Operators of family entertainment centres want a ride that plays films to groups of about fifty people while moving them with the picture. They need a motion simulator theater: two open seating platforms side by side in front of one screen, moving alike. A small ride builder will supply six theaters a year, for indoor halls with a reinforced concrete floor that may be drilled.

Riders board at the front from the venue's step. A rear exit at the top of the seating must stay locked while the ride moves. The ride may start only with every belt closed. A stop must halt both platforms together. After a power failure one attendant must be able to bring everyone down. The ride runs all day, seven days a week, and will be assessed to EN 13814. The visible front and sides need a decorative relief face, replaceable when damaged.

| Need | Target or limit |
|---|---|
| Seats | 2 x 24, at least 450 mm wide each |
| Payload per platform | 2,250 kg |
| Heave | 400 mm at 300 mm/s |
| Roll and pitch, each alone | ±7° |
| Floor area, moving, with attendant's controls | 10.5 m wide, 7 m deep |
| Height, parked | at most 2.8 m |
| First floor above hall floor | at most 550 mm |
| Empty mass, one platform with its base | at most 5,000 kg |
| Supply | 400 V three-phase, 66 kW in all |
| Lowering without mains | within 30 s |
| Build cost | at most 240,000 euros a theater |

---

**What has to be moved**

1. **Load case.** I allow 2,750 kg for the moving part of a cabin. With 2,250 kg of riders that makes 5,000 kg, or 49 kN. I design for 8° of tilt, so that 7° is not the edge. The sideways pull at 8° is 49 kN x sin 8° = 6.8 kN.

**Seating that fits the hall**

2. **Four rows of six, split by an aisle.** Seats are 530 mm apart, rows 980 mm, and the aisle is 590 mm wide. The belt housings stand between the pads; at 510 mm they would leave pads of only 428 mm, 22 mm too narrow. Three rows of eight would add 1,060 mm to each cabin and pass the 10.5 m limit. Six rows of four would add 1,960 mm of depth and pass 7 m.

3. **Cabins 4,750 mm apart.** A cabin is 2,037 mm from centre to panel face, and its top is 2,330 mm above the tilt point. At 8° the top edge reaches 2,037 cos 8° + 2,330 sin 8° = 2,341 mm. Rolled towards each other, the cabins stay just under 70 mm apart. One controller runs both, and stops them if they differ by 2° of roll.

**Lifting without raising the riders**

4. **Three upright electric cylinders per cabin.** They give exactly heave, roll and pitch. A six-legged platform needs twice the drives for motions nobody asked for, which the cost aim rules out. All six lifts are alike.

5. **Lifts rise into the seating.** A closed lift is 1,097 mm between its pins. Under the deck it would put the first floor far above 550 mm. Instead the front pair stand 2,400 mm apart inside the second row's bench, and the rear one 1,740 mm behind them under the top landing. The first floor is at 490 mm.

6. **Motor beside the barrel.** In line, the 440 mm motor would replace only 143 mm of belt and brake space. The lift's head would then rise from 1,172 to about 1,470 mm, through the seat pan at 1,230 mm.

7. **Drive sizing.**
   - The load lies about 420 mm behind the front pair, so each front lift carries 49 x 0.76 / 2 = 19 kN. I allow 23 kN for tilt and uneven seating and rate the lift at 32 kN, with 50 kN peak.
   - A 63 x 20 ball screw needs 32,000 x 0.020 / (2π x 0.9) = 113 N m. The 28:56 belt halves that to 57 N m, against the motor's 58 N m. That leaves almost nothing for belt losses, but 23 kN needs only 41 N m.
   - At 1,800 rpm the screw turns at 900 rpm, which is 300 mm/s.
   - Three 11 kW motors give 33 kW at their shafts, as much as each cabin may draw.
   - The spherical head cannot hold the rod against the screw's torque. A steel key along the barrel does.

**Keeping the cabin in place**

8. **Guide arm and transverse rod.** The lifts stand on crosses and end in spherical bearings, so they hold nothing sideways. A telescopic mast would have to fit in the 335 mm under the deck. A hinged A-shaped arm, 1,760 mm long, takes surge and sway at a ball, and a rod near the rear takes yaw. The arm's 50 mm eye sees 6,800 x 110 / (90 x 50² / 6) = 20 MPa at its root. The deck tube above it has an 8 mm wall, where the deck's long beams have 5 mm.

9. **One pin size.** Eight joints per cabin share a 40 mm pin; the arm's nose has a longer one. At 50 kN it sees 20 MPa in double shear. Bending across the fork governs: at most 25,000 x 44 / 6,280 = 175 MPa, which 42CrMo4, quenched and tempered to a yield point of 650 MPa, takes.

**Stopping, and getting people down**

10. **Two brakes per lift.** At 32 kN the load turns the screw with at most 102 N m. The screw's own brake holds 125 N m, even with a broken belt. The motor's brake holds 72 N m, or 144 N m at the screw. A battery and a held key release them, and the motors, shorted through resistors, slow the descent. With a broken belt the motor can't. The screw's own encoder then shows the lift running away; the controller shuts that screw's brake and opens it only in short pulses, while the cabin's other two lifts wait for it. The drop at each pulse and the brake's heating have to be tested.

11. **Buffers under four corners.** Parked, the cabin hangs 5 mm above them. They catch a cabin that tilts too low: 8° of roll drops a strike plate 257 mm, so the controller allows it only after some 260 mm of heave.

12. **Belts and exit.** Each buckle has two contacts. One reports to a board in the row; the other lies in a hard-wired loop. A spring throws the exit's bolt, and only a solenoid or key draws it.

**Frame and skin at twelve cabins a year**

13. **The slab carries the lifts.** Each stands on a 20 mm plate with four M20 anchors. The guide arm's pivot has anchors of its own, and each buffer has a levelling foot close by. The base ties all these together, so its rim is only 60 x 60 x 4 mm tube. A full cabin resting on its buffers puts 49 x 0.56 / 2 = 14 kN on each rear one, beside a foot rated 15 kN; rim and feet have still to be worked out for a landing on one corner. A free-standing base would need far heavier beams.

14. **Cabin of stock tube and sheet.** Deck tubes are 100 x 150 mm. Side walls are 80 mm frames with 2 and 1.5 mm skins. Braces at 45° lead the sway of the raised rows into the deck. Floors and stairs are 5 mm aluminium, to save mass where the area is large.

15. **One relief panel everywhere.** Fourteen per cabin make 168 a year: enough for one vacuum-forming tool, too few for an injection mould. ABS V0 is flame-retardant. The walls have 3° of draft, and four screws make a panel replaceable.

**Making**

- Tubes: sawn, or bent for base corners and handrails; drilled in jigs, welded, painted. Rivet nuts are set afterwards.
- Plates: laser or plasma cut. Fork lugs are faced and bored in line after welding, because welding pulls them.
- Guards, trays, seat frames, floors: laser cut and folded.
- Lift parts: turned and milled; barrel honed; rod ground and chromed after welding.
- Seat and back pads: moulded self-skinning foam.
- Bought: screws, motors, brakes, belts, bearings, buffers, lap belts, lock, enclosures.

**Assembly and service**

1. Level and anchor the base; fit pads, buffers, terminal box and stop post.
2. Bolt down the guide arm; pin the transverse rod.
3. Build each lift on the bench, with foot, brake and guards last. Pin it to its cross and stay it upright.
4. Crane the cabin on by the holes in its tower plates; fit three lift pins, the nose pin and the rod pin.
5. Fit the row boxes and lay the cables. The front lifts' cords run in trays, the rear lift's straight from the terminal box, with a loop at each lift; the cabin's bus and earth bond follow the guide arm.
6. Fit floors, seats, belts and panels; test with ballast.

For a new belt, prop the cabin up, take off the guards, draw the lower pin, hoist the lift clear of its cross and take off the foot by four screws. With the seats off, the row floors lift out to reach the front lifts.

**Check against the brief**

- Seats: 48, met. Width: met; the seat pads are at least 450 mm wide across their bolsters on a pitch of 530 mm, and 3 x 530 = 1,590 mm fits the 1,600 mm row.
- Payload: met by the lifts, 23 kN against 32 kN each; deck, towers and their welds have to be calculated, then tested with ballast.
- Running all day, seven days a week: not shown. The life of screws, bearings, belts and welds, and the motors' heat, must be worked out from the films' motion.
- Heave: met, 500 mm of stroke for 400 mm. Speed: just met, 300 mm/s, with no reserve above the motor's rated speed.
- Tilt: met, 8° against 7°, but only in mid-stroke. At 400 mm of heave only about 4.8° of roll and 3.3° of nose-down pitch remain.
- Floor area: met, about 9.5 x 6.2 m of 10.5 x 7 m.
- Parked height 2,500 mm (limit 2,800) and first floor 490 mm (limit 550): met.
- Mass: estimated at 3,700 kg, perhaps 4,200 kg when finished; to be weighed.
- Supply: met in steady lifting; both full cabins at full speed take 98 kN x 0.3 m/s = 29 kW, which leaves 37 kW of the 66 kW for losses. The draw in acceleration has to be worked out and capped in the drives.
- Lowering: about 10 s expected at 50 mm/s; to be tested. The rear lift carries 12 kN to the front ones' 19 kN and so sinks more slowly; its time and the cabin's tilt have to be worked out. With a broken belt, 500 mm in 30 s takes 17 mm/s on average; to be tested too.
- Belt and exit interlocks, common stop: contacts, locks and buttons are fitted; to be tested with the controller, which stands off the platform.
- Relief face: met; each panel comes off by four screws.
- EN 13814: missed as long as the front end of the aisle is open; the rest is to be assessed.
- Cost: not costed; the 240,000 euros must be checked against quotes and shop hours. Identical lifts, stock tube and the single panel tool serve it.

Weak spots:
- The weld at the root of each guide-arm leg is loaded in reverse with every roll, and its fatigue life has still to be worked out. It goes on the inspection list. If it broke, the transverse rod would still hold the rear, but the front could swing sideways, so that life must be proved before anyone rides.
- At 400 mm of heave the rod draws the rear 48 mm aside, about 1.3° of yaw.
- The front end of the aisle has no gate, so a rider could fall from a moving cabin. One must be fitted, locked and monitored like the exit, and the safety assessment must cover it. The rear gate can't simply be copied: the front posts end 650 mm above the floor, the first step leaves no room to swing inward, the relief panels leave none to fold back outward, and all four glands of the first row box are in use. Posts, swing over the venue's step and the lock's wiring have to be worked out.

The model that follows doesn't yet have the front gates. No theater may be released before the gates and the lowering with a broken belt work and the arm's weld is proved.

design.py (build123d, millimetres) builds the pieces and their assembly, and ends with product, the parts list, where each made piece names the folder of its shop programs. Its other words: bodies: what moves as one, the first standing still; joins: how the copies of a body hold; joints: a tree, each at 0 in the pose drawn; stops: copies that meet at the end of a range; loops: pins that close a linkage; couples: gears, screws, belts and cables; cables: drawn only; order: each copy with the way it comes from, and how far; show: about six seconds of the product at work; stands: false if it is held, hung or bolted down; mounted: what a wall, door or bench holds; carries: the load of its use; yearly: how many are made in a year; spec: the ratings, loads, sizes and flows of such a product; drives: what moves each axis; tools: tool points with their payload. Part 1 of 4:

FILE: design.py
"""Motion theater: two cabins of 24 seats, each lifted and tilted by three electric cylinders."""

import functools
import math

from build123d import *

# A cabin is laid out about its own centre line: x across, y from the front wall to the rear, z up from the floor.

CABIN_PITCH = 4750
CABINS = {"left cabin": -CABIN_PITCH / 2, "right cabin": CABIN_PITCH / 2}
SIDES = (-1, 1)

# Stock sections: width, height, wall
RAIL = (60, 60, 4)
LONG_BEAM = (150, 50, 5)
CROSS_MEMBER = (100, 50, 4)
STIFFENER = (80, 80, 5)
DECK = (100, 150, 5)
DECK_TIE = (*DECK[:2], 8)  # its wall takes the cabin's sway from the hangers
SILL = (80, 100, 3)
WALL_POST = (80, 40, 3)
TIER = (40, 60, 3)
POST = (40, 40, 3)
ARM_ROOT = (100, 100, 8)
ARM_LEG = (80, 80, 6)
STOP_POST = (60, 60, 3)

# Base
BASE_TOP = 100
BASE_SIZE = 4100
BASE_FRONT = -70
BASE_REAR = BASE_FRONT + BASE_SIZE
CORNER_RADIUS, CORNER_LEG = 240, 250  # on the tube's centre line; the straight at each end
RAIL_X = (BASE_SIZE - RAIL[0]) / 2
RAIL_LENGTH = 2 * (RAIL_X - CORNER_RADIUS - CORNER_LEG)
BEAM_X, BEAM_TIP = 520, -580
BEAM_LENGTH = BASE_REAR - RAIL[0] - BEAM_TIP
BEAM_GAP = 2 * BEAM_X - LONG_BEAM[0]
BEAM_FOOT_Y = (-480, -250)
RAIL_PLATE = (72, 72, 8)  # between a front rail and its corner
FRONT_RAIL_LENGTH = RAIL_LENGTH / 2 - BEAM_X - LONG_BEAM[0] / 2 - RAIL_PLATE[2]
OUTER_STIFFENER_LENGTH = RAIL_X - RAIL[0] / 2 - BEAM_X - LONG_BEAM[0] / 2
CROSS_MEMBER_Y = -250
BEAM_CAP = 4
PIVOT_PLATE, PIVOT_ANCHOR = (BEAM_GAP, 380, 20), (280, -140)
PACKER_D = 80  # it fills the room between the floor and the pivot plate, round each anchor
FLOOR_PLATE = (320, 600, 20)
ANCHOR_AT, ANCHOR_HOLE = (120, 150), 22  # M20 anchors
STIFFENER_OFFSET = (FLOOR_PLATE[1] - STIFFENER[0]) / 2
GUSSET, GUSSET_THICK = 420, 10
PAD, PAD_THICK, PAD_INSET, PAD_RADIUS = 320, 50, 60, 130
PAD_WINDOW, PAD_WINDOW_AT = 100, (240, 240)  # from the corner of the rails' centre lines, inward
PAD_SCREWS = [(135, 135), (335, 335)]
BUFFER_AT, BUFFER_D, BUFFER_HIGH = (170, 320), 100, 150
STRIKE_PLATE = (240, 240, 20)  # parked, 5 above its buffer; wide enough for the swing of a tilted cabin
FOOT_D, FOOT_HIGH, FOOT_THREAD, LOCK_NUT = 70, 110, 16, (24, 14.8)
TRAY = (110, 30, 1100, 2)  # width, height, length, sheet
TRAY_Y, MIDDLE_STIFFENER_Y, STAY_STIFFENER_Y = 2350, 2500, 3420

# Linkage
ARM_Z, ARM_LENGTH = 170, 1760
PIVOT_X, PIVOT_BOLTS = 380, 184
PILLOW = (240, 70, 25)  # the foot of a pillow block for a 60 shaft
CHOCK, CHOCK_GAP, JACK_Z, PILLOW_BOLT = (70, 36, 20), 6, 16, 45  # a jacking bolt at each end of the foot takes the shear
PILLOW_RADIUS, PILLOW_WIDTH, PILLOW_RING = 68, 45, (76, 25, 40)
ARM_ROOT_LENGTH, ARM_PLATE = 640, 15
ARM_SHAFT_D, ARM_JOURNAL_D, ARM_JOURNAL = 70, 60, 70
ARM_LEG_X, ARM_NOSE_X, ARM_BRACE_Y = 270, 46, 800  # centre lines of the legs at root and nose
NOSE_PLATE = (200, 110, 20)
NOSE_HIGH, NOSE_RADIUS, NOSE_THICK, NOSE_FOOT = 110, 65, 50, 90  # the arm's eye takes the cabin's sway in bending, and is welded through
NOSE_BALL_D, NOSE_COLLAR_D, NOSE_RACE, NOSE_LIP = 80, 57, (90, 36), 84  # spherical plain bearing GE 50 FW-2RS
NOSE_GROOVE, NOSE_CIRCLIP = (93.5, 3.15), (3, 7.6, 8.6)  # DIN 472, bore 90: diameter and width; thickness, back and lug
PIN_D, PIN_PLAY, PIN_HEAD, PIN_NUT = 40, 0.04, (74, 10), (60, 20)
DOWEL_D, DOWEL_LENGTH, DOWEL_AT = 6, 24, 29  # a spring pin that keeps a joint pin from turning
UNDERCUT, UNDERCUT_DEPTH, LEAD_IN = 3, 0.5, 1  # a round relief where a ground face meets its shoulder; the chamfer of an eye
PIN_THREAD, PIN_PITCH, PIN_TAIL, PIN_RELIEF = 30, 2, 27, (27, 3)
PIN_SHORT = 1  # the shank ends so far inside the fork, so that the nut clamps the ball
FORK_GAP, NOSE_GAP, LUG_THICK, LUG_RADIUS, FORK_PLAY = 70.6, 96.6, 20, 40, 0.3
FACING_D, FACING, MOUTH = 96, 1, 3  # each lug is faced on both sides after welding, and bevelled where the ball goes in
EAR_FACING = 1.3  # a lift's foot is narrower than its pin's shank: the nut seats on the pin's shoulder and leaves the cross free
ROD_END_THREAD, ROD_END_PITCH, ROD_END_LENGTH, ROD_END_HEAD = 42, 3, 165, (100, 30)
BALL_D, BALL_COLLAR_D, RACE = 60, 46, (68, 22)  # spherical plain bearing GE 40 FW-2RS
RACE_TIGHT = 0.02  # M7
JAM_NUT = (65, 21)
BOSS_D, BOSS_LENGTH, BOSS_FROM = 70, 80, 100  # its face lies so far from the ball
STAY_Y, STAY_Z, STAY_BASE_X, STAY_TUBE = 3820, 230, -1400, (60, 5)  # the transverse rod

# Lift, along its own axis from the centre of the cross
LIFT_X, LIFT_Y, REAR_LIFT_Y, STROKE = 1200, ARM_LENGTH, 3500, 500
OVERRUN = 30  # at each end, from the end of the stroke to the rubber stop
CROSS_HIGH = 55  # above the floor plate
CROSS_Z = FLOOR_PLATE[2] + CROSS_HIGH
CROSS_D, CROSS_LENGTH, CROSS_JOURNAL = 88, 90.4, 28
BUSH_OD, BUSH_LENGTH, BUSH_FLANGE = 44, 26, (53, 2)  # flanged composite bush 40 x 44 x 26
CROSS_FLATS = FORK_GAP - 2 * FORK_PLAY - 2 * BUSH_FLANGE[1]
BLOCK_LENGTH, BLOCK_THICK, BLOCK_FOOT, BLOCK_RADIUS = 160, 25, 25, 38
BLOCK_X = CROSS_LENGTH / 2 + FORK_PLAY + BUSH_FLANGE[1] + BLOCK_THICK / 2
PLATE_SIZE, PLATE_CORNER, TIE_AT, TIE_D, TIE_LENGTH, TIE_PROUD = 210, 20, 84, 12, 820, 15
FOOT_PLATE_Z, FOOT_PLATE_THICK, BRAKE_PILOT = 55, 20, 2
SPACER_Z = FOOT_PLATE_Z + FOOT_PLATE_THICK
BRAKE_Z = SPACER_Z - BRAKE_PILOT
BRAKE_D, BRAKE_HIGH, BRAKE_PCD, BRAKE_BORE = 190, 73, 170, 35
BELT_PITCH, BELT_WIDTH, BELT_THICK, BELT_CENTRES = 8, 50, 2.4, 229  # 8M belt of 100 teeth
MOTOR_TEETH, SCREW_TEETH, PULLEY_Z, PULLEY_HIGH = 28, 56, 149, 56
SPACER_D, SPACER_LENGTH, SPACER_THREAD = 30, 143, 28
SPIGOT_D, SPIGOT_LENGTH, SPIGOT_PLAY = 20, 5, 0.08  # at each end of a spacer; they centre the foot and its brake on the screw
MOTOR_PLATE_Z, MOTOR_PLATE_THICK = SPACER_Z + SPACER_LENGTH, 25
MOTOR_Z = MOTOR_PLATE_Z + MOTOR_PLATE_THICK
MOTOR_FLANGE, MOTOR_PILOT, MOTOR_PCD, MOTOR_SHAFT, MOTOR_LENGTH = 180, 114.3, 200, 42, 440  # servo flange 180
MOTOR_SLIDE, MOTOR_WASHER = 6, (24, 13, 2.5)  # it slides to tension the belt
BARREL_D, BARREL_BORE, BARREL_FLAT, BARREL_PLAY = 177.8, 160, 88.4, 0.1  # the flat lies so far from the axis
HOUSING_D, HOUSING_HIGH, HOUSING_RECESS, HOUSING_PCD, HOUSING_RIB = BARREL_BORE - BARREL_PLAY, 72.5, 4, 128, (96, 10)
HOUSING_Z = MOTOR_Z - HOUSING_RECESS
BEARING_BORE, BEARING_OD, BEARING_WIDTH, BEARING_CUP = 50, 110, 29.25, 23  # taper roller bearing 30310
SEAT_TIGHT, SHIELD_THICK = 0.07, 0.5  # R7, for the bearing cups; the sheet of the shield over the upper one
BEARING_Z = HOUSING_Z + HOUSING_HIGH / 2
NUT_POCKET, SHAFT_NUT, SEAL = 80, (70, 14), (62, 7)  # lock nut KM10; shaft seal DIN 3760, 42 x 62 x 7
SHOULDER_Z = BEARING_Z + HOUSING_RIB[1] / 2 + BEARING_WIDTH + SHIELD_THICK
SCREW_D, SCREW_LEAD, SCREW_TOP, PULLEY_SEAT = 63, 20, 980, 42
SCREW_RING, READ_HEAD, READ_HEAD_TURN, READ_SCREWS = (80, 8), (25, 36, 10), 135, (55, 11)  # the screw's own encoder, behind the belt
LOWER_STOP, UPPER_STOP = (154, 112, 10), (154, 122, 20)
NUT_Z, NUT_D, NUT_LENGTH, SAFETY_NUT, NUT_FLANGE, NUT_SCREWS = 352, 95, 92, 28, (158, 20), 47  # three circuits, and a safety nut above them
GUIDE_D, GUIDE_THICK = BARREL_BORE - 2 * BARREL_PLAY, 16
GUIDE_Z = NUT_Z + NUT_FLANGE[1]
GUIDE_KEY, GUIDE_KEY_Z, KEY_SCREW_PITCH, KEY_SCREW_HEAD = (600, 20, 12), 631, 140, 13.44  # it takes the screw's torque; ISO 10642 M6
KEY_PLAY, KEY_NOTCH, NOTCH_RADIUS = 0.15, (24, 61), 6.5  # in the guide plate's slot; the width of the notch in the flanges, and how near the axis both end
ROD_FLANGE_THICK, ROD_D, ROD_WALL, ROD_LENGTH, ROD_CAP, ROD_CAP_SUNK = 18, 110, 6, 633, (97.8, 20), 5
ROD_STOCK, ROD_FOOT = 111, 12  # it is ground after welding, down to so far above the flange
ROD_VENT, ROD_VENT_AT = 8, 28
ROD_Z = GUIDE_Z + GUIDE_THICK + ROD_FLANGE_THICK
EYE_HIGH, EYE_RADIUS, EYE_THICK, EYE_FOOT, EYE_LIP = 63, 48, 35, 72, 64
EYE_GROOVE, EYE_CIRCLIP = (71, 2.65), (2.5, 6.1, 7)  # DIN 472, bore 68
EYE_Z = ROD_Z + ROD_LENGTH - ROD_CAP_SUNK + EYE_HIGH
GLAND_COLLAR, GLAND_FLANGE, GLAND_SEAT, GLAND_PLAY, WIPER = 25, (166, 4), 130, 0.25, (120, 7)
CAP_Z, CAP_THICK = ROD_Z + STROKE + OVERRUN + UPPER_STOP[2] + GLAND_COLLAR, 25
BARREL_LENGTH = CAP_Z - MOTOR_Z
SWITCH_PAST = 6  # each switch looks at a steel flange, and trips just outside the stroke
SWITCH_Z = (NUT_Z - SWITCH_PAST, ROD_Z + STROKE + SWITCH_PAST)
BREATHER, BREATHER_PITCH, BREATHER_Z = 20, 1.5, NUT_Z + NUT_FLANGE[1] / 2  # parked, the nut's grease nipple lies behind this port
GUARD_SHEET, GUARD_Z, GUARD_FROM, GUARD_SEAM, GUARD_TONGUE, GUARD_SCREWS = 2, 138, 110, 20, (78, 134), (-55, 0, 60, 300)
KEY = (12, 8, 45)
BRAKE_KEY = (10, 8, 28)

# Deck
DECK_TOP, CABIN_LENGTH = 485, 4100
DECK_BOTTOM = DECK_TOP - DECK[1]
WALL_X = 1900  # the inner face of the side wall's frame
SILL_FRONT = 55
DECK_FRONT = SILL_FRONT + SILL[0]
DECK_INNER_X, DECK_OUTER_X = 300, WALL_X - DECK[0] / 2
DECK_LENGTH = CABIN_LENGTH - DECK_FRONT - 2 * DECK[0]
DECK_BAY = DECK_OUTER_X - DECK_INNER_X - DECK[0]
DECK_TIE_Y = 2950
TOWER_X, TOWER_THICK, TOWER_TOP = 190, 12, 1215
LIFTING_HOLE, LIFTING_HOLE_DROP = 40, 45  # for the crane's shackles
TOWER_OUTLINE = [(345, DECK_TOP), (225, 800), (90, TOWER_TOP)]
TOWER_ARCH = [(258, DECK_TOP), (165, 760), (0, 900)]
BRIDGE_END = 60  # its depth at the tower plates
HANGER_WIDTH, HANGER_LAP = 146, 60
HANGER_RIB = (110, 113, 12)  # it leads the sway from the guide arm's nose into the deck
TUBE_CAP = 3
SILL_COVER, SILL_SLOT, SILL_SLOT_X, COVER_SCREWS = (800, 84, 3), (50, 12), 65, (380, 22)  # under the aisle
SILL_END, SILL_END_X = (150, 84, 3), 1830

# Side and rear walls
WALL_TOPS = [1380, 1645, 1930, 2215, 2500]
WALL_STEP_Y, WALL_PITCH = 620, 950
WALL_BAND, WALL_BAND_RADIUS = 5, 12.5
INNER_SKIN, OUTER_SKIN, SKIRT_Z = 2, 1.5, 660
KINK_Z = 630  # below it the front leans back to the sill
REAR_Y = CABIN_LENGTH - TIER[1]
GATE, GATE_POST_X = (560, 1060, 8), 305
GATE_Z, GATE_SLOTS, GATE_SLOT, GATE_FRAME = 1430, 5, 65, 55
GATE_TIE, GATE_STAGGER = 30, 130  # a tie across each slot, above and below the middle in turn
HINGE_D, HINGE_LENGTH, HINGE_PIN, HINGE_CLIP, HINGE_LEAF, HINGE_Z = 16, 100, 9, (15, 1.2), (32, 4), (1600, 2320)
LOCK, LOCK_Z, LOCK_SCREWS, LOCK_SUNK, GATE_STOP_X = (45, 160, 40), 1960, 70, 10, -780
BOLT_D, BOLT_THROW, BOLT_AT, BOLT_COLLAR = 12, 14, (-5, 22), (16, 6)  # the lock's bolt looks down; from the middle of the post's face
KEEPER, KEEPER_GAP, KEEPER_HOLE, KEEPER_SCREW_X = (48, 45, 20), 3, 15, (244, 266)

PANEL_WIDTH, PANEL_HIGH, PANEL_DEPTH, PANEL_WALL, PANEL_GAP = 590, 890, 55, 2.6, 2
PANEL_FLANGE, PANEL_LIP, PANEL_DRAFT, PANEL_EDGE = 22, 8, 3, 8
PANEL_KINK = KINK_Z - DECK_TOP - 5
GROOVE_DEPTH, GROOVE_FLOOR, GROOVE_EDGE = 8, 10, 9
PANEL_SCREW_X, PANEL_SCREW_V, PANEL_PILOT, PANEL_WASHER = 282, (170, 630), 3.9, (16, 6.4, 1.6)
FRONT_PANEL_X = (705, 1500)
# Corners of the grooves on the right half, from the middle of the lower edge
SHIELD = [(225, 728), (125, 630), (88, 630), (50, 672)]
ARCH = [(45, 325), (82, 365), (125, 365), (225, 268)]
SLIT = [(178, 575), (178, 405), (215, 369), (215, 611)]

# Rows
FLOORS = [490, 830, 1115, 1400]
FIRST_ROW, ROW_PITCH = 60, 980
ROW_Y = [FIRST_ROW + k * ROW_PITCH for k in range(len(FLOORS) + 1)]
AISLE, CHEEK = 590, 3
ROW_FROM, ROW_TO = AISLE / 2 + CHEEK, WALL_X - INNER_SKIN
ROW_WIDTH, ROW_X = ROW_TO - ROW_FROM, (ROW_FROM + ROW_TO) / 2
TREAD, TREAD_RADIUS = 5, 8
BARRIER_HIGH, BARRIER_SKIN = 650, 1.5
HANDRAIL, HANDRAIL_RADIUS, HANDRAIL_X, HANDRAIL_HIGH = (30, 3), 60, 360, (890, 815)
BENCH_Y, BENCH_HIGH = 470, 400
STEP_Y = (180, 400)  # the two risers beside a row, from its barrier
ARMREST, CHEEK_PEAK_Y, CHEEK_RADIUS, CHEEK_LEG, CHEEK_ARCH = (600, 560), 860, 60, 150, 200
TRIM_WIDTH, TRIM_LEG, TRIM_FROM = 12, 12, 10  # rubber on the free edge of a cheek, from just above the stair
RISES = [b - a for a, b in zip(FLOORS, FLOORS[1:])] + [0]
FLOOR_SCREW_X, STAIR_SCREW_X = (-700, 0, 700), (-200, 200)
STAIR_BEAM_Y = (450, 795, 1140)  # under a landing, from the barrier beside its first step
TOP_BEAM_Y = (3230, 3620, 4010)
TIER_BRACE_LEAN = 45  # a knee brace leads the sway of each raised row into the deck
LANDING_LAP, TREAD_GAP = 20, 2
SEAT_PITCH, SEAT_SHEET, SEAT_RADIUS = 530, 3, 6
SEAT_X = (-SEAT_PITCH, 0, SEAT_PITCH)
SEAT_FOLD_Y, SEAT_DEPTH, SEAT_RECLINE, SEAT_FRAME_WIDTH = 875, 460, 5, 1590
BACK_HIGH, BACK_SHOULDER, BACK_NECK, HEADREST, BACK_BEAM_AT = 700, 440, 560, 250, 380
BACK_SCREW_X = 780  # the outer screws of the backs, between the last pad and the edge of the frame
DOUBLER = (70, 30, 4)  # on the wall's skin, under a handrail
ANCHOR_BAR, BELT_X = (1590, 50, 10), 247  # welded along the beam under the fold of the seats
ANCHOR_Y = SEAT_FOLD_Y - POST[0] - ANCHOR_BAR[1] / 2
BUCKLE_Y, BUCKLE, BUCKLE_PLUG, BELT_TAB, WEBBING = 745, (30, 50, 105), (10, 22), 4, (48, 2, 30)
BACK_PAD_FROM = 15
# The cushions that make up a pad: corners, height, radius of all edges.
# Two bolsters lie left and right; of the others the right half is given.
PAD_DRAFT = 10
SEAT_BOLSTER = ([(133, 14), (229, 14), (225, 335), (137, 335)], 82, 32)
SEAT_CUSHIONS = [([(213, 0), (207, 385)], 54, 36), ([(175, 7), (175, 160)], 66, 44)]
BACK_BOLSTER = ([(122, 50), (214, 50), (228, 180), (240, 350), (214, 435), (140, 405)], 88, 30)
BACK_CUSHIONS = [([(196, 0), (212, 400), (112, 560)], 50, 34), ([(160, 25), (165, 270)], 66, 44), ([(128, 480), (120, 682)], 76, 48)]

# Electrics
ROW_BOX, ROW_BOX_WALL, ROW_BOX_LID = (130, 120, 45), 3, 4
ROW_BOX_Y, ROW_BOX_DROP, ROW_BOX_SCREWS = 640, 125, 152
BOARD, BOARD_HOLES, BOARD_Z = (104, 66, 1.6), (96, 58), 11
PEG_Y, PLUG_PEGS = -28.9, ((-2.35, 2.35), (0,), (0,), (-2.35, 2.35))  # the pegs of the Micro-Fit headers, from each gland
LID_SCREWS, BOX_GLANDS, BOX_GLAND_Z, FLANGE_THICK = 116, (-31, -10, 10, 31), 17, 4
GROMMET_HOLE, GROMMET_Y = 20, 800
LEAD_Z = 1100  # here the gate lock's lead goes into its post
CLIP, CLIP_Z, EARTH_LUG = (20, 8.4), 8, (30, 0, 8)
TERMINAL_BOX, TERMINAL_SCREWS, TERMINAL_GLANDS = (400, 100, 120), 430, [35 * k - 157.5 for k in range(10)]
STOP_STATION, STOP_SCREWS, STATION_Z = (68, 60, 53), 90, (1040, 900)  # the stop button, and the lowering switch under it
STOP_AT, STOP_POST_TOP, STOP_FOOT, STOP_ANCHORS = (1300, 5450), 1100, (200, 200, 20), 70  # the attendant's post, out of reach of the cabin and its gate

RIVET_NUT, RIVET_NUT_HEAD, RIVET_NUT_LENGTH, RIVET_NUT_THREAD = 9, 12, 13, 8  # M6, countersunk, as set
CLEARANCE = {3: 3.4, 4: 4.5, 6: 6.6, 8: 9, 10: 11, 12: 13.5, 16: 17.5}
ON_BASE = (Align.CENTER, Align.CENTER, Align.MIN)
HANGING = (Align.CENTER, Align.CENTER, Align.MAX)
ALONG_X, ALONG_Y = (0, 90, 0), (90, 0, 0)


def mirrored(half):
    """A whole outline from its right half."""
    return [*half, *((-x, y) for x, y in reversed(half) if x)]


def inset(points, by):
    """A polygon with each side moved inward."""
    sides = list(zip(points, points[1:] + points[:1]))
    hand = math.copysign(1, sum(a[0] * b[1] - a[1] * b[0] for a, b in sides))
    normals = [(Vector(a[1] - b[1], b[0] - a[0]) * hand).normalized() for a, b in sides]
    return [tuple(Vector(p) + (m + n) * (by / (1 + m.dot(n))))[:2] for p, m, n in zip(points, normals[-1:] + normals, normals)]


def outline(points, mode=Mode.ADD):
    """A polygon in the open sketch, whichever way round its corners run."""
    area = sum(a[0] * b[1] - a[1] * b[0] for a, b in zip(points, points[1:] + points[:1]))
    return Polygon(*(points if area > 0 else points[::-1]), align=None, mode=mode)


def square(half):
    return [(sx * half, sy * half) for sx in SIDES for sy in SIDES]


def ring_of(count, diameter, first=0):
    return [tuple(Vector(diameter / 2, 0).rotate(Axis.Z, first + 360 * k / count))[:2] for k in range(count)]


def frustum(points, low, high, lean):
    """A prism on a polygon whose sides lean in by so much."""
    return Solid.make_loft([Wire.make_polygon([(x, y, z) for x, y in inset(points, by)]) for z, by in ((low, 0), (high, lean))], ruled=True)


def box_tube(section, length, start=0, end=0):
    """Box tube along X about its middle; start and end are the angles of its mitres."""
    width, high, wall = section
    with BuildPart() as tube:
        with BuildSketch(Plane.YZ):
            RectangleRounded(width, high, 2 * wall)
            RectangleRounded(width - 2 * wall, high - 2 * wall, wall, mode=Mode.SUBTRACT)
        extrude(amount=length / 2 + width, both=True)
        for way, mitre in ((-1, start), (1, end)):
            split(bisect_by=Plane((way * length / 2, 0, 0), z_dir=(-way, way * math.tan(math.radians(mitre)), 0)))
    return tube.part


def drill(points, along, d, depth):
    """Holes in the open part, each from its point on a face."""
    with Locations(*(Plane(point, z_dir=along).location for point in points)):
        Cylinder(d / 2, depth, align=ON_BASE, mode=Mode.SUBTRACT)


def nut_holes(points, along, depth):
    """Holes for countersunk rivet nuts in the open part."""
    drill(points, along, RIVET_NUT, depth)
    with Locations(*(Plane(point, z_dir=along).location for point in points)):
        Cone(RIVET_NUT_HEAD / 2, RIVET_NUT / 2, (RIVET_NUT_HEAD - RIVET_NUT) / 2, align=ON_BASE, mode=Mode.SUBTRACT)


def round_holes(points, d):
    with Locations(*points):
        Circle(d / 2, mode=Mode.SUBTRACT)


def turned(profile):
    """A round piece about Z from the corners (radius, z) of half its section."""
    with BuildPart() as piece:
        with BuildSketch(Plane.XZ):
            outline(profile)
        revolve(axis=Axis.Z)
    return piece.part


def sleeve(outside, bore, length):
    return turned([(bore / 2, 0), (outside / 2, 0), (outside / 2, length), (bore / 2, length)])


def folded(line, thick, radius, width):
    """Sheet folded along X; line is the middle of its section, as (y, z)."""
    with BuildPart() as sheet:
        with BuildSketch(Plane.YZ):
            with BuildLine():
                FilletPolyline(*line, radius=radius + thick / 2)
            trace(line_width=thick)
        extrude(amount=width / 2, both=True, dir=(1, 0, 0))
    return sheet.part


def lug_outline(radius, shoulders):
    """In the open sketch: an eye about the origin, with tangents out to a corner on each side of x = 0."""
    x, y = shoulders[0]
    turn = math.atan2(y, x) - math.copysign(math.acos(radius / math.hypot(x, y)), y)
    Circle(radius)
    outline(mirrored([(radius * math.cos(turn), radius * math.sin(turn)), *shoulders]))


DOWN, BACK = (0, 0, -1), (0, 1, 0)


# ---- Base

REAR_RAIL_HOLES = [(s * TERMINAL_SCREWS / 2, 0, RAIL[1] / 2) for s in SIDES]
STOP_POST_LENGTH, STOP_POST_Z = STOP_POST_TOP - STOP_FOOT[2], (STOP_POST_TOP + STOP_FOOT[2]) / 2
STATION_HOLES = [(z + s * STOP_SCREWS / 2 - STOP_POST_Z, 0, STOP_POST[1] / 2) for z in STATION_Z for s in SIDES]
BEAM_HOLES = [(y - BEAM_TIP - BEAM_LENGTH / 2, 0, LONG_BEAM[1] / 2) for y in BEAM_FOOT_Y]
PIVOT_HOLES = [(sx * PIVOT_X, sy * PIVOT_BOLTS / 2) for sx in SIDES for sy in SIDES]
PIVOT_ANCHORS = [(s * PIVOT_ANCHOR[0], PIVOT_ANCHOR[1]) for s in SIDES]
BLOCK_HOLES = square(BLOCK_X)
ANCHORS = [(sx * ANCHOR_AT[0], sy * ANCHOR_AT[1]) for sx in SIDES for sy in SIDES]
BUFFER_HOLES, BUFFER_THREAD = [BUFFER_AT, BUFFER_AT[::-1]], 24


def make_side_rail():
    return box_tube(RAIL, RAIL_LENGTH)


def make_front_rail():
    return box_tube(RAIL, FRONT_RAIL_LENGTH)


def make_rail_plate():
    return flat_sheet(*RAIL_PLATE)


def make_rear_rail():
    with BuildPart() as rail:
        add(box_tube(RAIL, RAIL_LENGTH))
        nut_holes(REAR_RAIL_HOLES, DOWN, RAIL[2])
    return rail.part


def make_base_corner():
    reach, (width, high, wall) = CORNER_RADIUS + CORNER_LEG, RAIL
    with BuildPart() as corner:
        with BuildLine():
            FilletPolyline((reach, 0), (0, 0), (0, reach), radius=CORNER_RADIUS)
        with BuildSketch(Plane.YZ.offset(reach)):
            RectangleRounded(width, high, 2 * wall)
            RectangleRounded(width - 2 * wall, high - 2 * wall, wall, mode=Mode.SUBTRACT)
        sweep()
    return corner.part


def make_long_beam():
    with BuildPart() as beam:
        add(box_tube(LONG_BEAM, BEAM_LENGTH))
        drill(BEAM_HOLES, DOWN, FOOT_THREAD, LONG_BEAM[1])
    return beam.part


def tube_cap(section, thick):
    with BuildPart() as cap:
        with BuildSketch():
            RectangleRounded(*section[:2], 2 * section[2])
        extrude(amount=thick)
    return cap.part


def make_beam_cap():
    return tube_cap(LONG_BEAM, BEAM_CAP)


def make_cross_member():
    return box_tube(CROSS_MEMBER, BEAM_GAP)


def make_inner_stiffener():
    return box_tube(STIFFENER, BEAM_GAP)


def make_outer_stiffener():
    return box_tube(STIFFENER, OUTER_STIFFENER_LENGTH)


def make_pivot_plate():
    with BuildPart() as plate:
        with BuildSketch():
            RectangleRounded(*PIVOT_PLATE[:2], 3)
            round_holes(PIVOT_HOLES, 16)
            round_holes(PIVOT_ANCHORS, ANCHOR_HOLE)
        extrude(amount=PIVOT_PLATE[2])
    return plate.part


def make_anchor_packer():
    return sleeve(PACKER_D, ANCHOR_HOLE, BASE_TOP - PIVOT_PLATE[2])


def make_pillow_chock():
    with BuildPart() as chock:
        with BuildSketch() as shape:
            Rectangle(*CHOCK[:2], align=(Align.CENTER, Align.MIN))
            fillet(shape.vertices().group_by(Axis.Y)[-1], 10)
            round_holes([(0, JACK_Z)], 16)
        extrude(amount=CHOCK[2])
    return chock.part


def make_floor_plate():
    """It takes the cross blocks either way round."""
    with BuildPart() as plate:
        with BuildSketch():
            RectangleRounded(*FLOOR_PLATE[:2], 10)
            round_holes(BLOCK_HOLES, 12)
            round_holes(ANCHORS, ANCHOR_HOLE)
        extrude(amount=FLOOR_PLATE[2])
    return plate.part


def make_corner_gusset():
    with BuildPart() as gusset:
        with BuildSketch() as shape:
            Rectangle(GUSSET, GUSSET, align=Align.MIN)
            fillet(shape.vertices().sort_by_distance((0, 0))[0], CORNER_RADIUS)
            round_holes([PAD_WINDOW_AT], FOOT_THREAD)
            round_holes(PAD_SCREWS, 10)
        extrude(amount=GUSSET_THICK)
    return gusset.part


def make_corner_pad():
    with BuildPart() as pad:
        with BuildSketch() as shape:
            with Locations((PAD_INSET, PAD_INSET)):
                Rectangle(PAD, PAD, align=Align.MIN)
            corners = shape.vertices().sort_by_distance((0, 0))
            fillet(corners[1:], 20)
            fillet(shape.vertices().sort_by_distance((0, 0))[0], PAD_RADIUS)
            round_holes([PAD_WINDOW_AT], PAD_WINDOW)
            round_holes(PAD_SCREWS, CLEARANCE[10])
        extrude(amount=PAD_THICK)
        drill([(*at, PAD_THICK) for at in BUFFER_HOLES], DOWN, 12, BUFFER_THREAD + 8)
    return pad.part


def make_cable_tray():
    width, high, length, sheet = TRAY
    half = (width - sheet) / 2
    return folded([(-half, high), (-half, sheet / 2), (half, sheet / 2), (half, high)], sheet, sheet, length)


def make_stop_post():
    with BuildPart() as post:
        add(box_tube(STOP_POST, STOP_POST_LENGTH))
        nut_holes(STATION_HOLES, DOWN, STOP_POST[2])
    return post.part


def make_post_foot():
    with BuildPart() as foot:
        with BuildSketch():
            RectangleRounded(*STOP_FOOT[:2], 20)
            round_holes(square(STOP_ANCHORS), ANCHOR_HOLE)
        extrude(amount=STOP_FOOT[2])
    return foot.part


def make_post_cap():
    return tube_cap(STOP_POST, TUBE_CAP)


# ---- Guide arm and transverse rod

NOSE_Y = ARM_LENGTH - NOSE_HIGH - NOSE_PLATE[2]
LEG_RUN = NOSE_Y - ARM_ROOT[0] / 2
LEG_ANGLE = math.degrees(math.atan2(ARM_LEG_X - ARM_NOSE_X, LEG_RUN))
LEG_LENGTH = math.hypot(ARM_LEG_X - ARM_NOSE_X, LEG_RUN)
BRACE_LENGTH = 2 * (ARM_LEG_X - (ARM_BRACE_Y - ARM_ROOT[0] / 2) * math.tan(math.radians(LEG_ANGLE))) - ARM_LEG[0] / math.cos(math.radians(LEG_ANGLE))
STAY_LENGTH = DECK_INNER_X - STAY_BASE_X - 2 * (BOSS_FROM + BOSS_LENGTH)
ARM_SHOULDER, SHAFT_PLAY = PIVOT_X - PILLOW_RING[1], 0.03
ARM_SHAFT_HALF = [(ARM_SHAFT_D / 2, ARM_SHOULDER - 1), (ARM_SHAFT_D / 2 - 1, ARM_SHOULDER), ((ARM_JOURNAL_D - SHAFT_PLAY) / 2, ARM_SHOULDER),
                  ((ARM_JOURNAL_D - SHAFT_PLAY) / 2, ARM_SHOULDER + ARM_JOURNAL - 2), (ARM_JOURNAL_D / 2 - 2, ARM_SHOULDER + ARM_JOURNAL), (0, ARM_SHOULDER + ARM_JOURNAL)]
PIN_R, DOWEL_HOLE = (PIN_D - PIN_PLAY) / 2, (DOWEL_AT, 0)
PIN_GAPS = {"Joint pin": FORK_GAP, "Nose pin": NOSE_GAP}


def fork_width(gap, facing=FACING):
    return gap + 2 * (LUG_THICK - 2 * facing)


def make_arm_root():
    return box_tube(ARM_ROOT, ARM_ROOT_LENGTH)


def make_arm_plate():
    with BuildPart() as plate:
        with BuildSketch():
            RectangleRounded(*ARM_ROOT[:2], 2 * ARM_ROOT[2])
            Circle(ARM_SHAFT_D / 2 + 0.1, mode=Mode.SUBTRACT)
        extrude(amount=ARM_PLATE / 2, both=True)
    return plate.part


def make_arm_shaft():
    return turned([*((r, -z) for r, z in reversed(ARM_SHAFT_HALF)), *ARM_SHAFT_HALF])


def make_arm_leg():
    return box_tube(ARM_LEG, LEG_LENGTH, LEG_ANGLE, LEG_ANGLE)


def make_arm_brace():
    return box_tube(RAIL, BRACE_LENGTH, LEG_ANGLE, -LEG_ANGLE)


def make_nose_plate():
    with BuildPart() as plate:
        with BuildSketch():
            RectangleRounded(*NOSE_PLATE[:2], 12)
        extrude(amount=NOSE_PLATE[2])
    return plate.part


def bearing_eye(radius, foot, high, thick, race, lip, groove):
    """It holds a spherical race between a lip and a circlip."""
    with BuildPart() as eye:
        with BuildSketch():
            lug_outline(radius, [(foot / 2, -high)])
            Circle(lip / 2, mode=Mode.SUBTRACT)
        extrude(amount=thick / 2, both=True)
        with Locations((0, 0, thick / 2)):
            CounterSinkHole((race[0] - RACE_TIGHT) / 2, race[0] / 2 + LEAD_IN / 2, (thick + race[1]) / 2, counter_sink_angle=90)
        drill([(0, 0, race[1] / 2)], (0, 0, 1), *groove)
    return eye.part


def make_nose_eye():
    return bearing_eye(NOSE_RADIUS, NOSE_FOOT, NOSE_HIGH, NOSE_THICK, NOSE_RACE, NOSE_LIP, NOSE_GROOVE)


def make_threaded_boss():
    with BuildPart() as boss:
        Cylinder(BOSS_D / 2, BOSS_LENGTH, align=ON_BASE)
        chamfer(boss.edges().filter_by(GeomType.CIRCLE).sort_by(Axis.Z)[-1], 1)
        Hole(ROD_END_THREAD / 2)
    return boss.part


def make_transverse_tube():
    with BuildPart() as tube:
        with BuildSketch(Plane.YZ):
            Circle(STAY_TUBE[0] / 2)
            Circle(STAY_TUBE[0] / 2 - STAY_TUBE[1], mode=Mode.SUBTRACT)
        extrude(amount=STAY_LENGTH / 2, both=True)
    return tube.part


def pin_eye(tip, facing=FACING):
    """In the open lug: its two faces, the bevels at its tip (1: toward +y), the bore for a pin with its lead-ins, and the spring pin's hole."""
    face, edge = LUG_THICK / 2 - facing, tip * LUG_RADIUS
    for s in SIDES:
        drill([(0, 0, s * face)], (0, 0, s), FACING_D, facing)
        with Locations(Plane((0, 0, s * face), z_dir=(0, 0, s))):
            CounterSinkHole(PIN_D / 2, PIN_D / 2 + LEAD_IN, LUG_THICK, counter_sink_angle=90)
        with BuildSketch(Plane.YZ) as bevel:
            outline([(edge + tip * MOUTH, s * (face - 2 * MOUTH)), (edge + tip * MOUTH, s * (face + MOUTH)), (edge - 2 * tip * MOUTH, s * (face + MOUTH))])
        extrude(bevel.sketch, amount=FACING_D, both=True, mode=Mode.SUBTRACT)
    drill([(*DOWEL_HOLE, LUG_THICK / 2)], DOWN, DOWEL_D, LUG_THICK)


def lug(shoulders, notch=None, facing=FACING):
    with BuildPart() as plate:
        with BuildSketch():
            lug_outline(LUG_RADIUS, shoulders)
            if notch:
                outline(mirrored(notch), Mode.SUBTRACT)
        extrude(amount=LUG_THICK / 2, both=True)
        pin_eye(-math.copysign(1, shoulders[0][1]), facing)
    return plate.part


def make_base_lug():
    return lug([(HANGER_WIDTH / 2, FLOOR_PLATE[2] - STAY_Z)])


def hanger(pin_z):
    """It straddles a deck tube."""
    seat, half = DECK_BOTTOM - pin_z, DECK[0] / 2 + 0.3
    return lug([(HANGER_WIDTH / 2, seat), (HANGER_WIDTH / 2, seat + HANGER_LAP)], [(half, seat), (half, seat + HANGER_LAP)])


def make_deck_hanger():
    return hanger(ARM_Z)


def make_rod_hanger():
    return hanger(STAY_Z)


def make_hanger_rib():
    """It hangs from y = 0, against x = 0; the square ends leave room for the weld to run round."""
    width, high, thick = HANGER_RIB
    with BuildPart() as rib:
        with BuildSketch():
            outline([(0, 0), (width, 0), (width, -thick), (thick, -high), (0, -high)])
        extrude(amount=thick / 2, both=True)
    return rib.part


def undercut(*levels, root=PIN_R - UNDERCUT_DEPTH, width=UNDERCUT):
    """In the open part: a round relief at each level."""
    with Locations(*((0, 0, z) for z in levels)):
        Torus(root + width / 2, width / 2 - 0.01, mode=Mode.SUBTRACT)


def fork_pin(fork):
    """Its head bears on z = 0."""
    head, thread, back, shoulder, end = PIN_HEAD[0] / 2, PIN_THREAD / 2, -PIN_HEAD[1], fork - PIN_SHORT, fork + PIN_TAIL
    with BuildPart() as pin:
        add(turned([(0, back), (head - 1, back), (head, back + 1), (head, 0), (PIN_R, 0), (PIN_R, shoulder - 2), (PIN_R - 1, shoulder),
                    (thread, shoulder), (thread, end - 1.5), (thread - 1.5, end), (0, end)]))
        undercut(UNDERCUT / 2)
        undercut(shoulder + PIN_RELIEF[1] / 2, root=PIN_RELIEF[0] / 2, width=PIN_RELIEF[1])
        drill([(*DOWEL_HOLE, back)], (0, 0, 1), DOWEL_D + 0.6, PIN_HEAD[1])
    return pin.part


def make_joint_pin():
    return fork_pin(fork_width(FORK_GAP))


def make_nose_pin():
    return fork_pin(fork_width(NOSE_GAP))


# ---- Lift

TIES = square(TIE_AT)
BRAKE_SCREWS = ring_of(3, BRAKE_PCD)
HOUSING_SCREWS, HOUSING_THREAD = ring_of(4, HOUSING_PCD), 22
MOTOR_SCREWS = [(BELT_CENTRES + x, y) for x, y in ring_of(4, MOTOR_PCD, 45)]
MOTOR_PLATE_END = BELT_CENTRES + PLATE_SIZE / 2
GUARD_HOLES = [(x, s * PLATE_SIZE / 2, MOTOR_PLATE_THICK / 2) for s in SIDES for x in GUARD_SCREWS]
GUARD_HIGH, GUARD_THREAD = MOTOR_Z - GUARD_Z - 2, 16
BLOCK_TOP_HOLES = [(s * BLOCK_X, BLOCK_FOOT - CROSS_HIGH, 0) for s in SIDES]
BARREL_WALL, FLAT_WALL = (BARREL_D - BARREL_BORE) / 2, BARREL_FLAT - BARREL_BORE / 2
SWITCH_HOLES = [(-BARREL_FLAT, 0, z - MOTOR_Z) for z in SWITCH_Z]
BREATHER_HOLE = (0, -BARREL_D / 2, BREATHER_Z - MOTOR_Z)
KEY_HOLES = [(k * KEY_SCREW_PITCH, 0, GUIDE_KEY[2] / 2) for k in range(-2, 3)]
KEY_SCREWS = [(0, BARREL_D / 2, GUIDE_KEY_Z - MOTOR_Z + along) for along, *_ in KEY_HOLES]
READ_HOLES, READ_THREAD = [tuple(Vector(READ_SCREWS[0], s * READ_SCREWS[1]).rotate(Axis.Z, READ_HEAD_TURN)) for s in SIDES], 8
VENT_HOLE = (0, -ROD_D / 2, ROD_VENT_AT)
CROSS_END = CROSS_LENGTH / 2 + CROSS_JOURNAL
CROSS_HALF = [(CROSS_D / 2, CROSS_LENGTH / 2 - 2), (CROSS_D / 2 - 2, CROSS_LENGTH / 2), (PIN_R, CROSS_LENGTH / 2), (PIN_R, CROSS_END - 2), (PIN_R - 1, CROSS_END), (0, CROSS_END)]
CUP_SEAT = (HOUSING_HIGH - HOUSING_RIB[1]) / 2
GLAND_BORE, GLAND_COLLAR_D, GLAND_TIGHT = ROD_D + GLAND_PLAY, BARREL_BORE - BARREL_PLAY, 0.08
NUT_REGISTER, BRAKE_REGISTER = NUT_D + 0.1, BRAKE_D + 0.1


def make_cross():
    """Two journals along Z for the blocks, a bore along Y for the pin's bushes."""
    with BuildPart() as cross:
        add(turned([*((r, -z) for r, z in reversed(CROSS_HALF)), *CROSS_HALF]))
        undercut(*(s * (CROSS_LENGTH + UNDERCUT) / 2 for s in SIDES))
        Box(2 * CROSS_D, CROSS_FLATS, 4 * CROSS_END, mode=Mode.INTERSECT)
        Cylinder(BUSH_OD / 2, CROSS_D, rotation=ALONG_Y, mode=Mode.SUBTRACT)
    return cross.part


def make_cross_block():
    foot = BLOCK_FOOT - CROSS_HIGH
    with BuildPart() as block:
        with BuildSketch():
            Circle(BLOCK_RADIUS)
            outline(mirrored([(BLOCK_RADIUS, 0), (BLOCK_RADIUS, foot + 6), (BLOCK_RADIUS + 6, foot), (BLOCK_LENGTH / 2, foot), (BLOCK_LENGTH / 2, -CROSS_HIGH)]))
            Circle(BUSH_OD / 2, mode=Mode.SUBTRACT)
        extrude(amount=BLOCK_THICK / 2, both=True)
        drill(BLOCK_TOP_HOLES, (0, -1, 0), CLEARANCE[12], BLOCK_FOOT)
    return block.part


def make_foot_ear():
    return lug([(LUG_RADIUS, FOOT_PLATE_Z)], facing=EAR_FACING)


def make_foot_plate():
    with BuildPart() as plate:
        with BuildSketch():
            RectangleRounded(PLATE_SIZE, PLATE_SIZE, PLATE_CORNER)
            round_holes(TIES, CLEARANCE[TIE_D])
            round_holes(BRAKE_SCREWS, 8)
        extrude(amount=FOOT_PLATE_THICK)
        drill([(0, 0, FOOT_PLATE_THICK)], DOWN, BRAKE_REGISTER, BRAKE_PILOT)
        drill([(*at, FOOT_PLATE_THICK) for at in TIES], DOWN, SPIGOT_D, SPIGOT_LENGTH + 0.5)
    return plate.part


def make_tie_spacer():
    """A tie rod holds it to the motor plate, and a screw holds the foot to it; so the foot comes off alone when the belt is changed."""
    spigot = (SPIGOT_D - SPIGOT_PLAY) / 2
    half = [(0, -SPIGOT_LENGTH), (spigot - LEAD_IN, -SPIGOT_LENGTH), (spigot, LEAD_IN - SPIGOT_LENGTH), (spigot, 0), (SPACER_D / 2, 0)]
    with BuildPart() as spacer:
        add(turned([*half, *((r, SPACER_LENGTH - z) for r, z in reversed(half))]))
        for z, way in ((-SPIGOT_LENGTH, 1), (SPACER_LENGTH + SPIGOT_LENGTH, -1)):
            drill([(0, 0, z)], (0, 0, way), TIE_D, SPACER_THREAD + 5)
    return spacer.part


def make_motor_plate():
    with BuildPart() as plate:
        with BuildSketch():
            with Locations((BELT_CENTRES / 2, 0)):
                RectangleRounded(BELT_CENTRES + PLATE_SIZE, PLATE_SIZE, PLATE_CORNER)
            Circle(SEAL[0] / 2, mode=Mode.SUBTRACT)
            round_holes(TIES, SPIGOT_D)
            round_holes(HOUSING_SCREWS, CLEARANCE[8])
            with Locations((BELT_CENTRES, 0)):
                SlotCenterToCenter(MOTOR_SLIDE, MOTOR_PILOT + 0.7, mode=Mode.SUBTRACT)
            with Locations(*MOTOR_SCREWS):
                SlotCenterToCenter(MOTOR_SLIDE, CLEARANCE[12], mode=Mode.SUBTRACT)
        extrude(amount=MOTOR_PLATE_THICK)
        drill([(0, 0, MOTOR_PLATE_THICK)], DOWN, BARREL_BORE, HOUSING_RECESS)
        drill(READ_HOLES, (0, 0, 1), 4, READ_THREAD + 2)
        drill([(0, 0, MOTOR_PLATE_THICK)], DOWN, NUT_POCKET, MOTOR_PLATE_THICK - SEAL[1])
        for hole in GUARD_HOLES:
            drill([hole], (0, -hole[1], 0), 6, GUARD_THREAD + 3)
    return plate.part


def make_bearing_housing():
    outer, seat, rib = HOUSING_D / 2, (BEARING_OD - SEAT_TIGHT) / 2, HOUSING_RIB[0] / 2
    half = [(rib, CUP_SEAT), (seat, CUP_SEAT), (seat, 1), (seat + 1, 0), (outer - 1, 0), (outer, 1)]
    with BuildPart() as housing:
        add(turned([*half, *((r, HOUSING_HIGH - z) for r, z in reversed(half))]))
        drill([(*at, 0) for at in HOUSING_SCREWS], (0, 0, 1), 8, HOUSING_THREAD + 4)
    return housing.part


def piston_disc(d, bore, screws, notch, thick):
    """One of the three discs that the nut's screws clamp, with a notch for the guide key."""
    with BuildPart() as disc:
        with BuildSketch():
            Circle(d / 2)
            Circle(bore / 2, mode=Mode.SUBTRACT)
            round_holes(square(NUT_SCREWS), screws)
            with Locations((0, KEY_NOTCH[1] + d / 4)):
                RectangleRounded(notch, d / 2, NOTCH_RADIUS, mode=Mode.SUBTRACT)
        extrude(amount=thick)
    return disc.part


def make_guide_plate():
    return piston_disc(GUIDE_D, NUT_REGISTER, CLEARANCE[12], GUIDE_KEY[1] + KEY_PLAY, GUIDE_THICK)


def make_rod_flange():
    return piston_disc(NUT_FLANGE[0], NUT_REGISTER, 12, KEY_NOTCH[0], ROD_FLANGE_THICK)


def make_rod_tube():
    """It breathes into the barrel through a hole that stays below the wiper."""
    bore, outer, stock = ROD_D / 2 - ROD_WALL, ROD_D / 2, ROD_STOCK / 2
    with BuildPart() as tube:
        add(turned([(bore, 0), (stock, 0), (stock, ROD_FOOT), (outer, ROD_FOOT), (outer, ROD_LENGTH), (bore, ROD_LENGTH)]))
        drill([VENT_HOLE], BACK, ROD_VENT, ROD_WALL + 1)
    return tube.part


def make_rod_cap():
    with BuildPart() as cap:
        Cylinder(ROD_CAP[0] / 2, ROD_CAP[1], align=ON_BASE)
    return cap.part


def make_rod_eye():
    return bearing_eye(EYE_RADIUS, EYE_FOOT, EYE_HIGH, EYE_THICK, RACE, EYE_LIP, EYE_GROOVE)


def make_barrel():
    """Honed cylinder tube, with a flat for the switches."""
    with BuildPart() as barrel:
        add(sleeve(BARREL_D, BARREL_BORE, BARREL_LENGTH))
        split(bisect_by=Plane.YZ.offset(-BARREL_FLAT))
        drill(SWITCH_HOLES, (1, 0, 0), 12, 2 * BARREL_WALL)
        drill([BREATHER_HOLE], BACK, BREATHER, 2 * BARREL_WALL)
        with Locations(*(Plane(hole, z_dir=BACK) for hole in KEY_SCREWS)):
            CounterSinkHole(CLEARANCE[6] / 2, KEY_SCREW_HEAD / 2, 2 * BARREL_WALL, counter_sink_angle=90)
    return barrel.part

def make_guide_key():
    """Its back lies on the bore of the barrel."""
    with BuildPart() as key:
        Box(*GUIDE_KEY)
        with Locations((0, 0, (GUIDE_KEY[2] - BARREL_BORE) / 2)):
            Cylinder(BARREL_BORE / 2, GUIDE_KEY[0], rotation=ALONG_X, mode=Mode.INTERSECT)
        drill(KEY_HOLES, DOWN, 6, GUIDE_KEY[2])
    return key.part


def make_cap_plate():
    with BuildPart() as plate:
        with BuildSketch():
            RectangleRounded(PLATE_SIZE, PLATE_SIZE, PLATE_CORNER)
            Circle(GLAND_SEAT / 2, mode=Mode.SUBTRACT)
            round_holes(TIES, CLEARANCE[TIE_D])
        extrude(amount=CAP_THICK)
        drill([(0, 0, 0)], (0, 0, 1), GLAND_FLANGE[0] + 0.5, GLAND_FLANGE[1])
    return plate.part


def make_gland():
    """Its flange is shut in between the cap plate and the end of the barrel."""
    flange, thick = GLAND_FLANGE[0] / 2, GLAND_FLANGE[1]
    bore, collar, seat, wiper = GLAND_BORE / 2, GLAND_COLLAR_D / 2, (GLAND_SEAT + GLAND_TIGHT) / 2, WIPER[0] / 2
    return turned([(bore, 1 - GLAND_COLLAR), (bore + 1, -GLAND_COLLAR), (collar - 1, -GLAND_COLLAR), (collar, 1 - GLAND_COLLAR), (collar, 0), (flange, 0), (flange, thick),
                   (seat, thick), (seat, CAP_THICK - 1), (seat - 1, CAP_THICK), (wiper, CAP_THICK), (wiper, CAP_THICK - WIPER[1]), (bore, CAP_THICK - WIPER[1])])


def make_lower_stop():
    return sleeve(*LOWER_STOP)


def make_upper_stop():
    return sleeve(*UPPER_STOP)


def guard_holes(holes):
    for x, y, z in holes:
        drill([(x, y, z + MOTOR_PLATE_Z - GUARD_Z)], (0, y, 0), CLEARANCE[6] + 0.4, GUARD_SHEET)


def make_belt_guard():
    """A tray under the motor's pulley, with a tongue that reaches to the brake; z = 0 is its underside."""
    t, half, high = GUARD_SHEET, (PLATE_SIZE + GUARD_SHEET) / 2, GUARD_HIGH
    length, flap = MOTOR_PLATE_END - 2 * t - GUARD_FROM, PLATE_SIZE - 6 * t
    with BuildPart() as guard:
        with Locations((GUARD_FROM + length / 2, 0)):
            add(folded([(-half, high), (-half, t / 2), (half, t / 2), (half, high)], t, t, length))
        with Locations(Rot(Z=-90)):
            add(folded([(GUARD_FROM + length - t, t / 2), (MOTOR_PLATE_END + 1.5 * t, t / 2), (MOTOR_PLATE_END + 1.5 * t, high)], t, t, flap))
        with BuildSketch():
            outline([(x, s * GUARD_TONGUE[1] / 2) for x, s in ((GUARD_TONGUE[0], 1), (GUARD_TONGUE[0], -1), (GUARD_FROM, -1), (GUARD_FROM, 1))])
            Circle(BRAKE_D / 2 + t, mode=Mode.SUBTRACT)
        extrude(amount=t)
        with Locations(*((GUARD_SEAM, s * half, high) for s in SIDES)):
            Box(GUARD_FROM - GUARD_SEAM, t, high - 3 * t, align=(Align.MIN, Align.CENTER, Align.MAX))
        guard_holes([hole for hole in GUARD_HOLES if hole[0] > GUARD_SEAM])
    return guard.part


def make_pulley_shroud():
    """Three walls round the screw's pulley; it stands on z = 0."""
    half, end = (PLATE_SIZE + GUARD_SHEET) / 2, GUARD_SEAM - 1
    with BuildPart() as shroud:
        with Locations(Pos(Z=GUARD_HIGH / 2) * Rot(Y=90)):
            add(folded([(-half, end), (-half, -half), (half, -half), (half, end)], GUARD_SHEET, GUARD_SHEET, GUARD_HIGH))
        guard_holes([hole for hole in GUARD_HOLES if hole[0] < GUARD_SEAM])
    return shroud.part


# ---- Deck

SILL_X = WALL_X + SILL[0] / 2
SILL_Y = SILL_FRONT + SILL[0] / 2
SIDE_SILL_LENGTH = CABIN_LENGTH - SILL_Y - TUBE_CAP
FLOOR_SCREW_Y = POST[0] + BARRIER_SKIN + TIER[0] / 2
SILL_HOLES = [(x, FIRST_ROW + FLOOR_SCREW_Y - SILL_Y, SILL[1] / 2) for x in (*STAIR_SCREW_X, *(s * ROW_X + x for s in SIDES for x in FLOOR_SCREW_X))]
COVER_HOLES = [(sx * COVER_SCREWS[0], -SILL[0] / 2, sz * COVER_SCREWS[1]) for sx in SIDES for sz in SIDES]
DECK_TIE_LENGTH = 2 * DECK_INNER_X - DECK[0]


def make_deck_end():
    return box_tube(DECK, 2 * (WALL_X - TUBE_CAP))


def make_deck_cap():
    return tube_cap(DECK, TUBE_CAP)


def make_deck_beam():
    return box_tube(DECK, DECK_LENGTH)


def make_deck_cross_beam():
    return box_tube(DECK, DECK_BAY)


def make_deck_tie():
    return box_tube(DECK_TIE, DECK_TIE_LENGTH)


def make_front_sill():
    with BuildPart() as sill:
        add(box_tube(SILL, 2 * SILL_X, 45, -45))
        nut_holes(SILL_HOLES, DOWN, SILL[2])
        nut_holes(COVER_HOLES, BACK, SILL[2])
    return sill.part


def make_sill_cover():
    with BuildPart() as cover:
        add(flat_sheet(*SILL_COVER, [(x, z) for x, _, z in COVER_HOLES]))
        with BuildSketch():
            with GridLocations(2 * SILL_SLOT_X, 0, 2, 1):
                SlotOverall(*SILL_SLOT, rotation=90)
        extrude(amount=SILL_COVER[2], mode=Mode.SUBTRACT)
    return cover.part


def make_sill_end_plate():
    return flat_sheet(*SILL_END)


def make_side_sill():
    return box_tube(SILL, SIDE_SILL_LENGTH, 45)


def make_sill_cap():
    return tube_cap(SILL, TUBE_CAP)


def make_strike_plate():
    return flat_sheet(*STRIKE_PLATE)


def make_tower_plate():
    """The motor stands in its arch."""
    with BuildPart() as plate:
        with BuildSketch() as shape:
            outline(mirrored(TOWER_OUTLINE))
            outline(mirrored(TOWER_ARCH), Mode.SUBTRACT)
            fillet(shape.vertices().filter_by_position(Axis.Y, DECK_TOP + 1, TOWER_TOP - 1), 60)
            round_holes([(0, TOWER_TOP - LIFTING_HOLE_DROP)], LIFTING_HOLE)
        extrude(amount=TOWER_THICK / 2, both=True)
    return plate.part


def make_tower_bridge():
    top = TOWER_TOP - CROSS_Z - EYE_Z
    with BuildPart() as bridge:
        with BuildSketch():
            outline(mirrored([(LUG_RADIUS, -LUG_RADIUS), (TOWER_X, top - BRIDGE_END), (TOWER_X, top)]))
        extrude(amount=LUG_THICK / 2, both=True)
        pin_eye(-1)
    return bridge.part


# ---- Side walls, drawn as seen from the side: x is the cabin's y

STEP_STARTS = [WALL_STEP_Y + k * WALL_PITCH for k in range(len(WALL_TOPS) - 1)]
SIDE_PANELS = [(y + PANEL_WIDTH / 2, top - PANEL_HIGH) for y, top in zip([WALL_STEP_Y - PANEL_WIDTH, *(y + PANEL_GAP for y in STEP_STARTS)], WALL_TOPS)]
WALL_POST_Y = [y for y, z in SIDE_PANELS[1:-1]] + [CABIN_LENGTH - WALL_POST[1] / 2]
WALL_POST_LENGTHS = [top - WALL_BAND - DECK_TOP for top in WALL_TOPS[1:]]
SKIN_SEAMS = [0, *WALL_POST_Y[1:3], CABIN_LENGTH]
BAND_Z = [top - WALL_BAND / 2 for top in WALL_TOPS]
BAND_LINE = [(0, BAND_Z[0]), (WALL_STEP_Y + WALL_BAND / 2, BAND_Z[0]), (WALL_STEP_Y + WALL_BAND / 2, BAND_Z[1]),
             *(point for k in (1, 2, 3) for point in ((STEP_STARTS[k - 1] + PANEL_WIDTH, BAND_Z[k]), (STEP_STARTS[k], BAND_Z[k + 1]))), (CABIN_LENGTH, BAND_Z[-1])]
CORNER_POST_LENGTH = WALL_TOPS[0] - WALL_BAND - KINK_Z
KNEE = (WALL_POST[1], WALL_POST[0], WALL_POST[2])
KNEE_ANGLE = math.degrees(math.atan2(SILL_FRONT, KINK_Z - DECK_TOP))
KNEE_LENGTH = math.hypot(SILL_FRONT, KINK_Z - DECK_TOP)
PANEL_SCREWS = [(s * PANEL_SCREW_X, v) for s in SIDES for v in PANEL_SCREW_V]


def make_corner_post():
    return box_tube(WALL_POST, CORNER_POST_LENGTH)


def make_corner_knee():
    return box_tube(KNEE, KNEE_LENGTH, -KNEE_ANGLE, -KNEE_ANGLE)


def make_wall_post(k):
    return box_tube(WALL_POST, WALL_POST_LENGTHS[k])


def make_wall_band():
    return folded(BAND_LINE, WALL_BAND, WALL_BAND_RADIUS - WALL_BAND / 2, WALL_POST[0])


def wall_skin(k, thick, lower_edge, holes=()):
    with BuildPart() as skin:
        with BuildSketch():
            outline([(SILL_FRONT, DECK_TOP), (0, KINK_Z), *BAND_LINE, *lower_edge])
            outline([(x, z) for x, zs in zip(SKIN_SEAMS[k:k + 2], ((WALL_TOPS[-1], 0), (0, WALL_TOPS[-1]))) for z in zs], Mode.INTERSECT)
            if holes:
                round_holes(holes, PANEL_PILOT)
        extrude(amount=thick / 2, both=True)
    return skin.part


def make_inner_skin(k):
    return wall_skin(k, INNER_SKIN, [(CABIN_LENGTH, DECK_TOP)])


def make_outer_skin(k):
    holes = [(y + u, z + v) for y, z in SIDE_PANELS for u, v in PANEL_SCREWS if SKIN_SEAMS[k] < y + u < SKIN_SEAMS[k + 1]]
    return wall_skin(k, OUTER_SKIN, [(CABIN_LENGTH, SKIRT_Z), (WALL_STEP_Y + 20, SKIRT_Z), (WALL_STEP_Y + 20, DECK_TOP)], holes)


# ---- Rear wall and gate

FLAT_TIER = (TIER[1], TIER[0], TIER[2])
GATE_POST_LENGTH = WALL_TOPS[-1] - TIER[0] / 2 - DECK_TOP
GATE_POST_Z = DECK_TOP + GATE_POST_LENGTH / 2
REAR_TOP_LENGTH = ROW_TO - GATE_POST_X
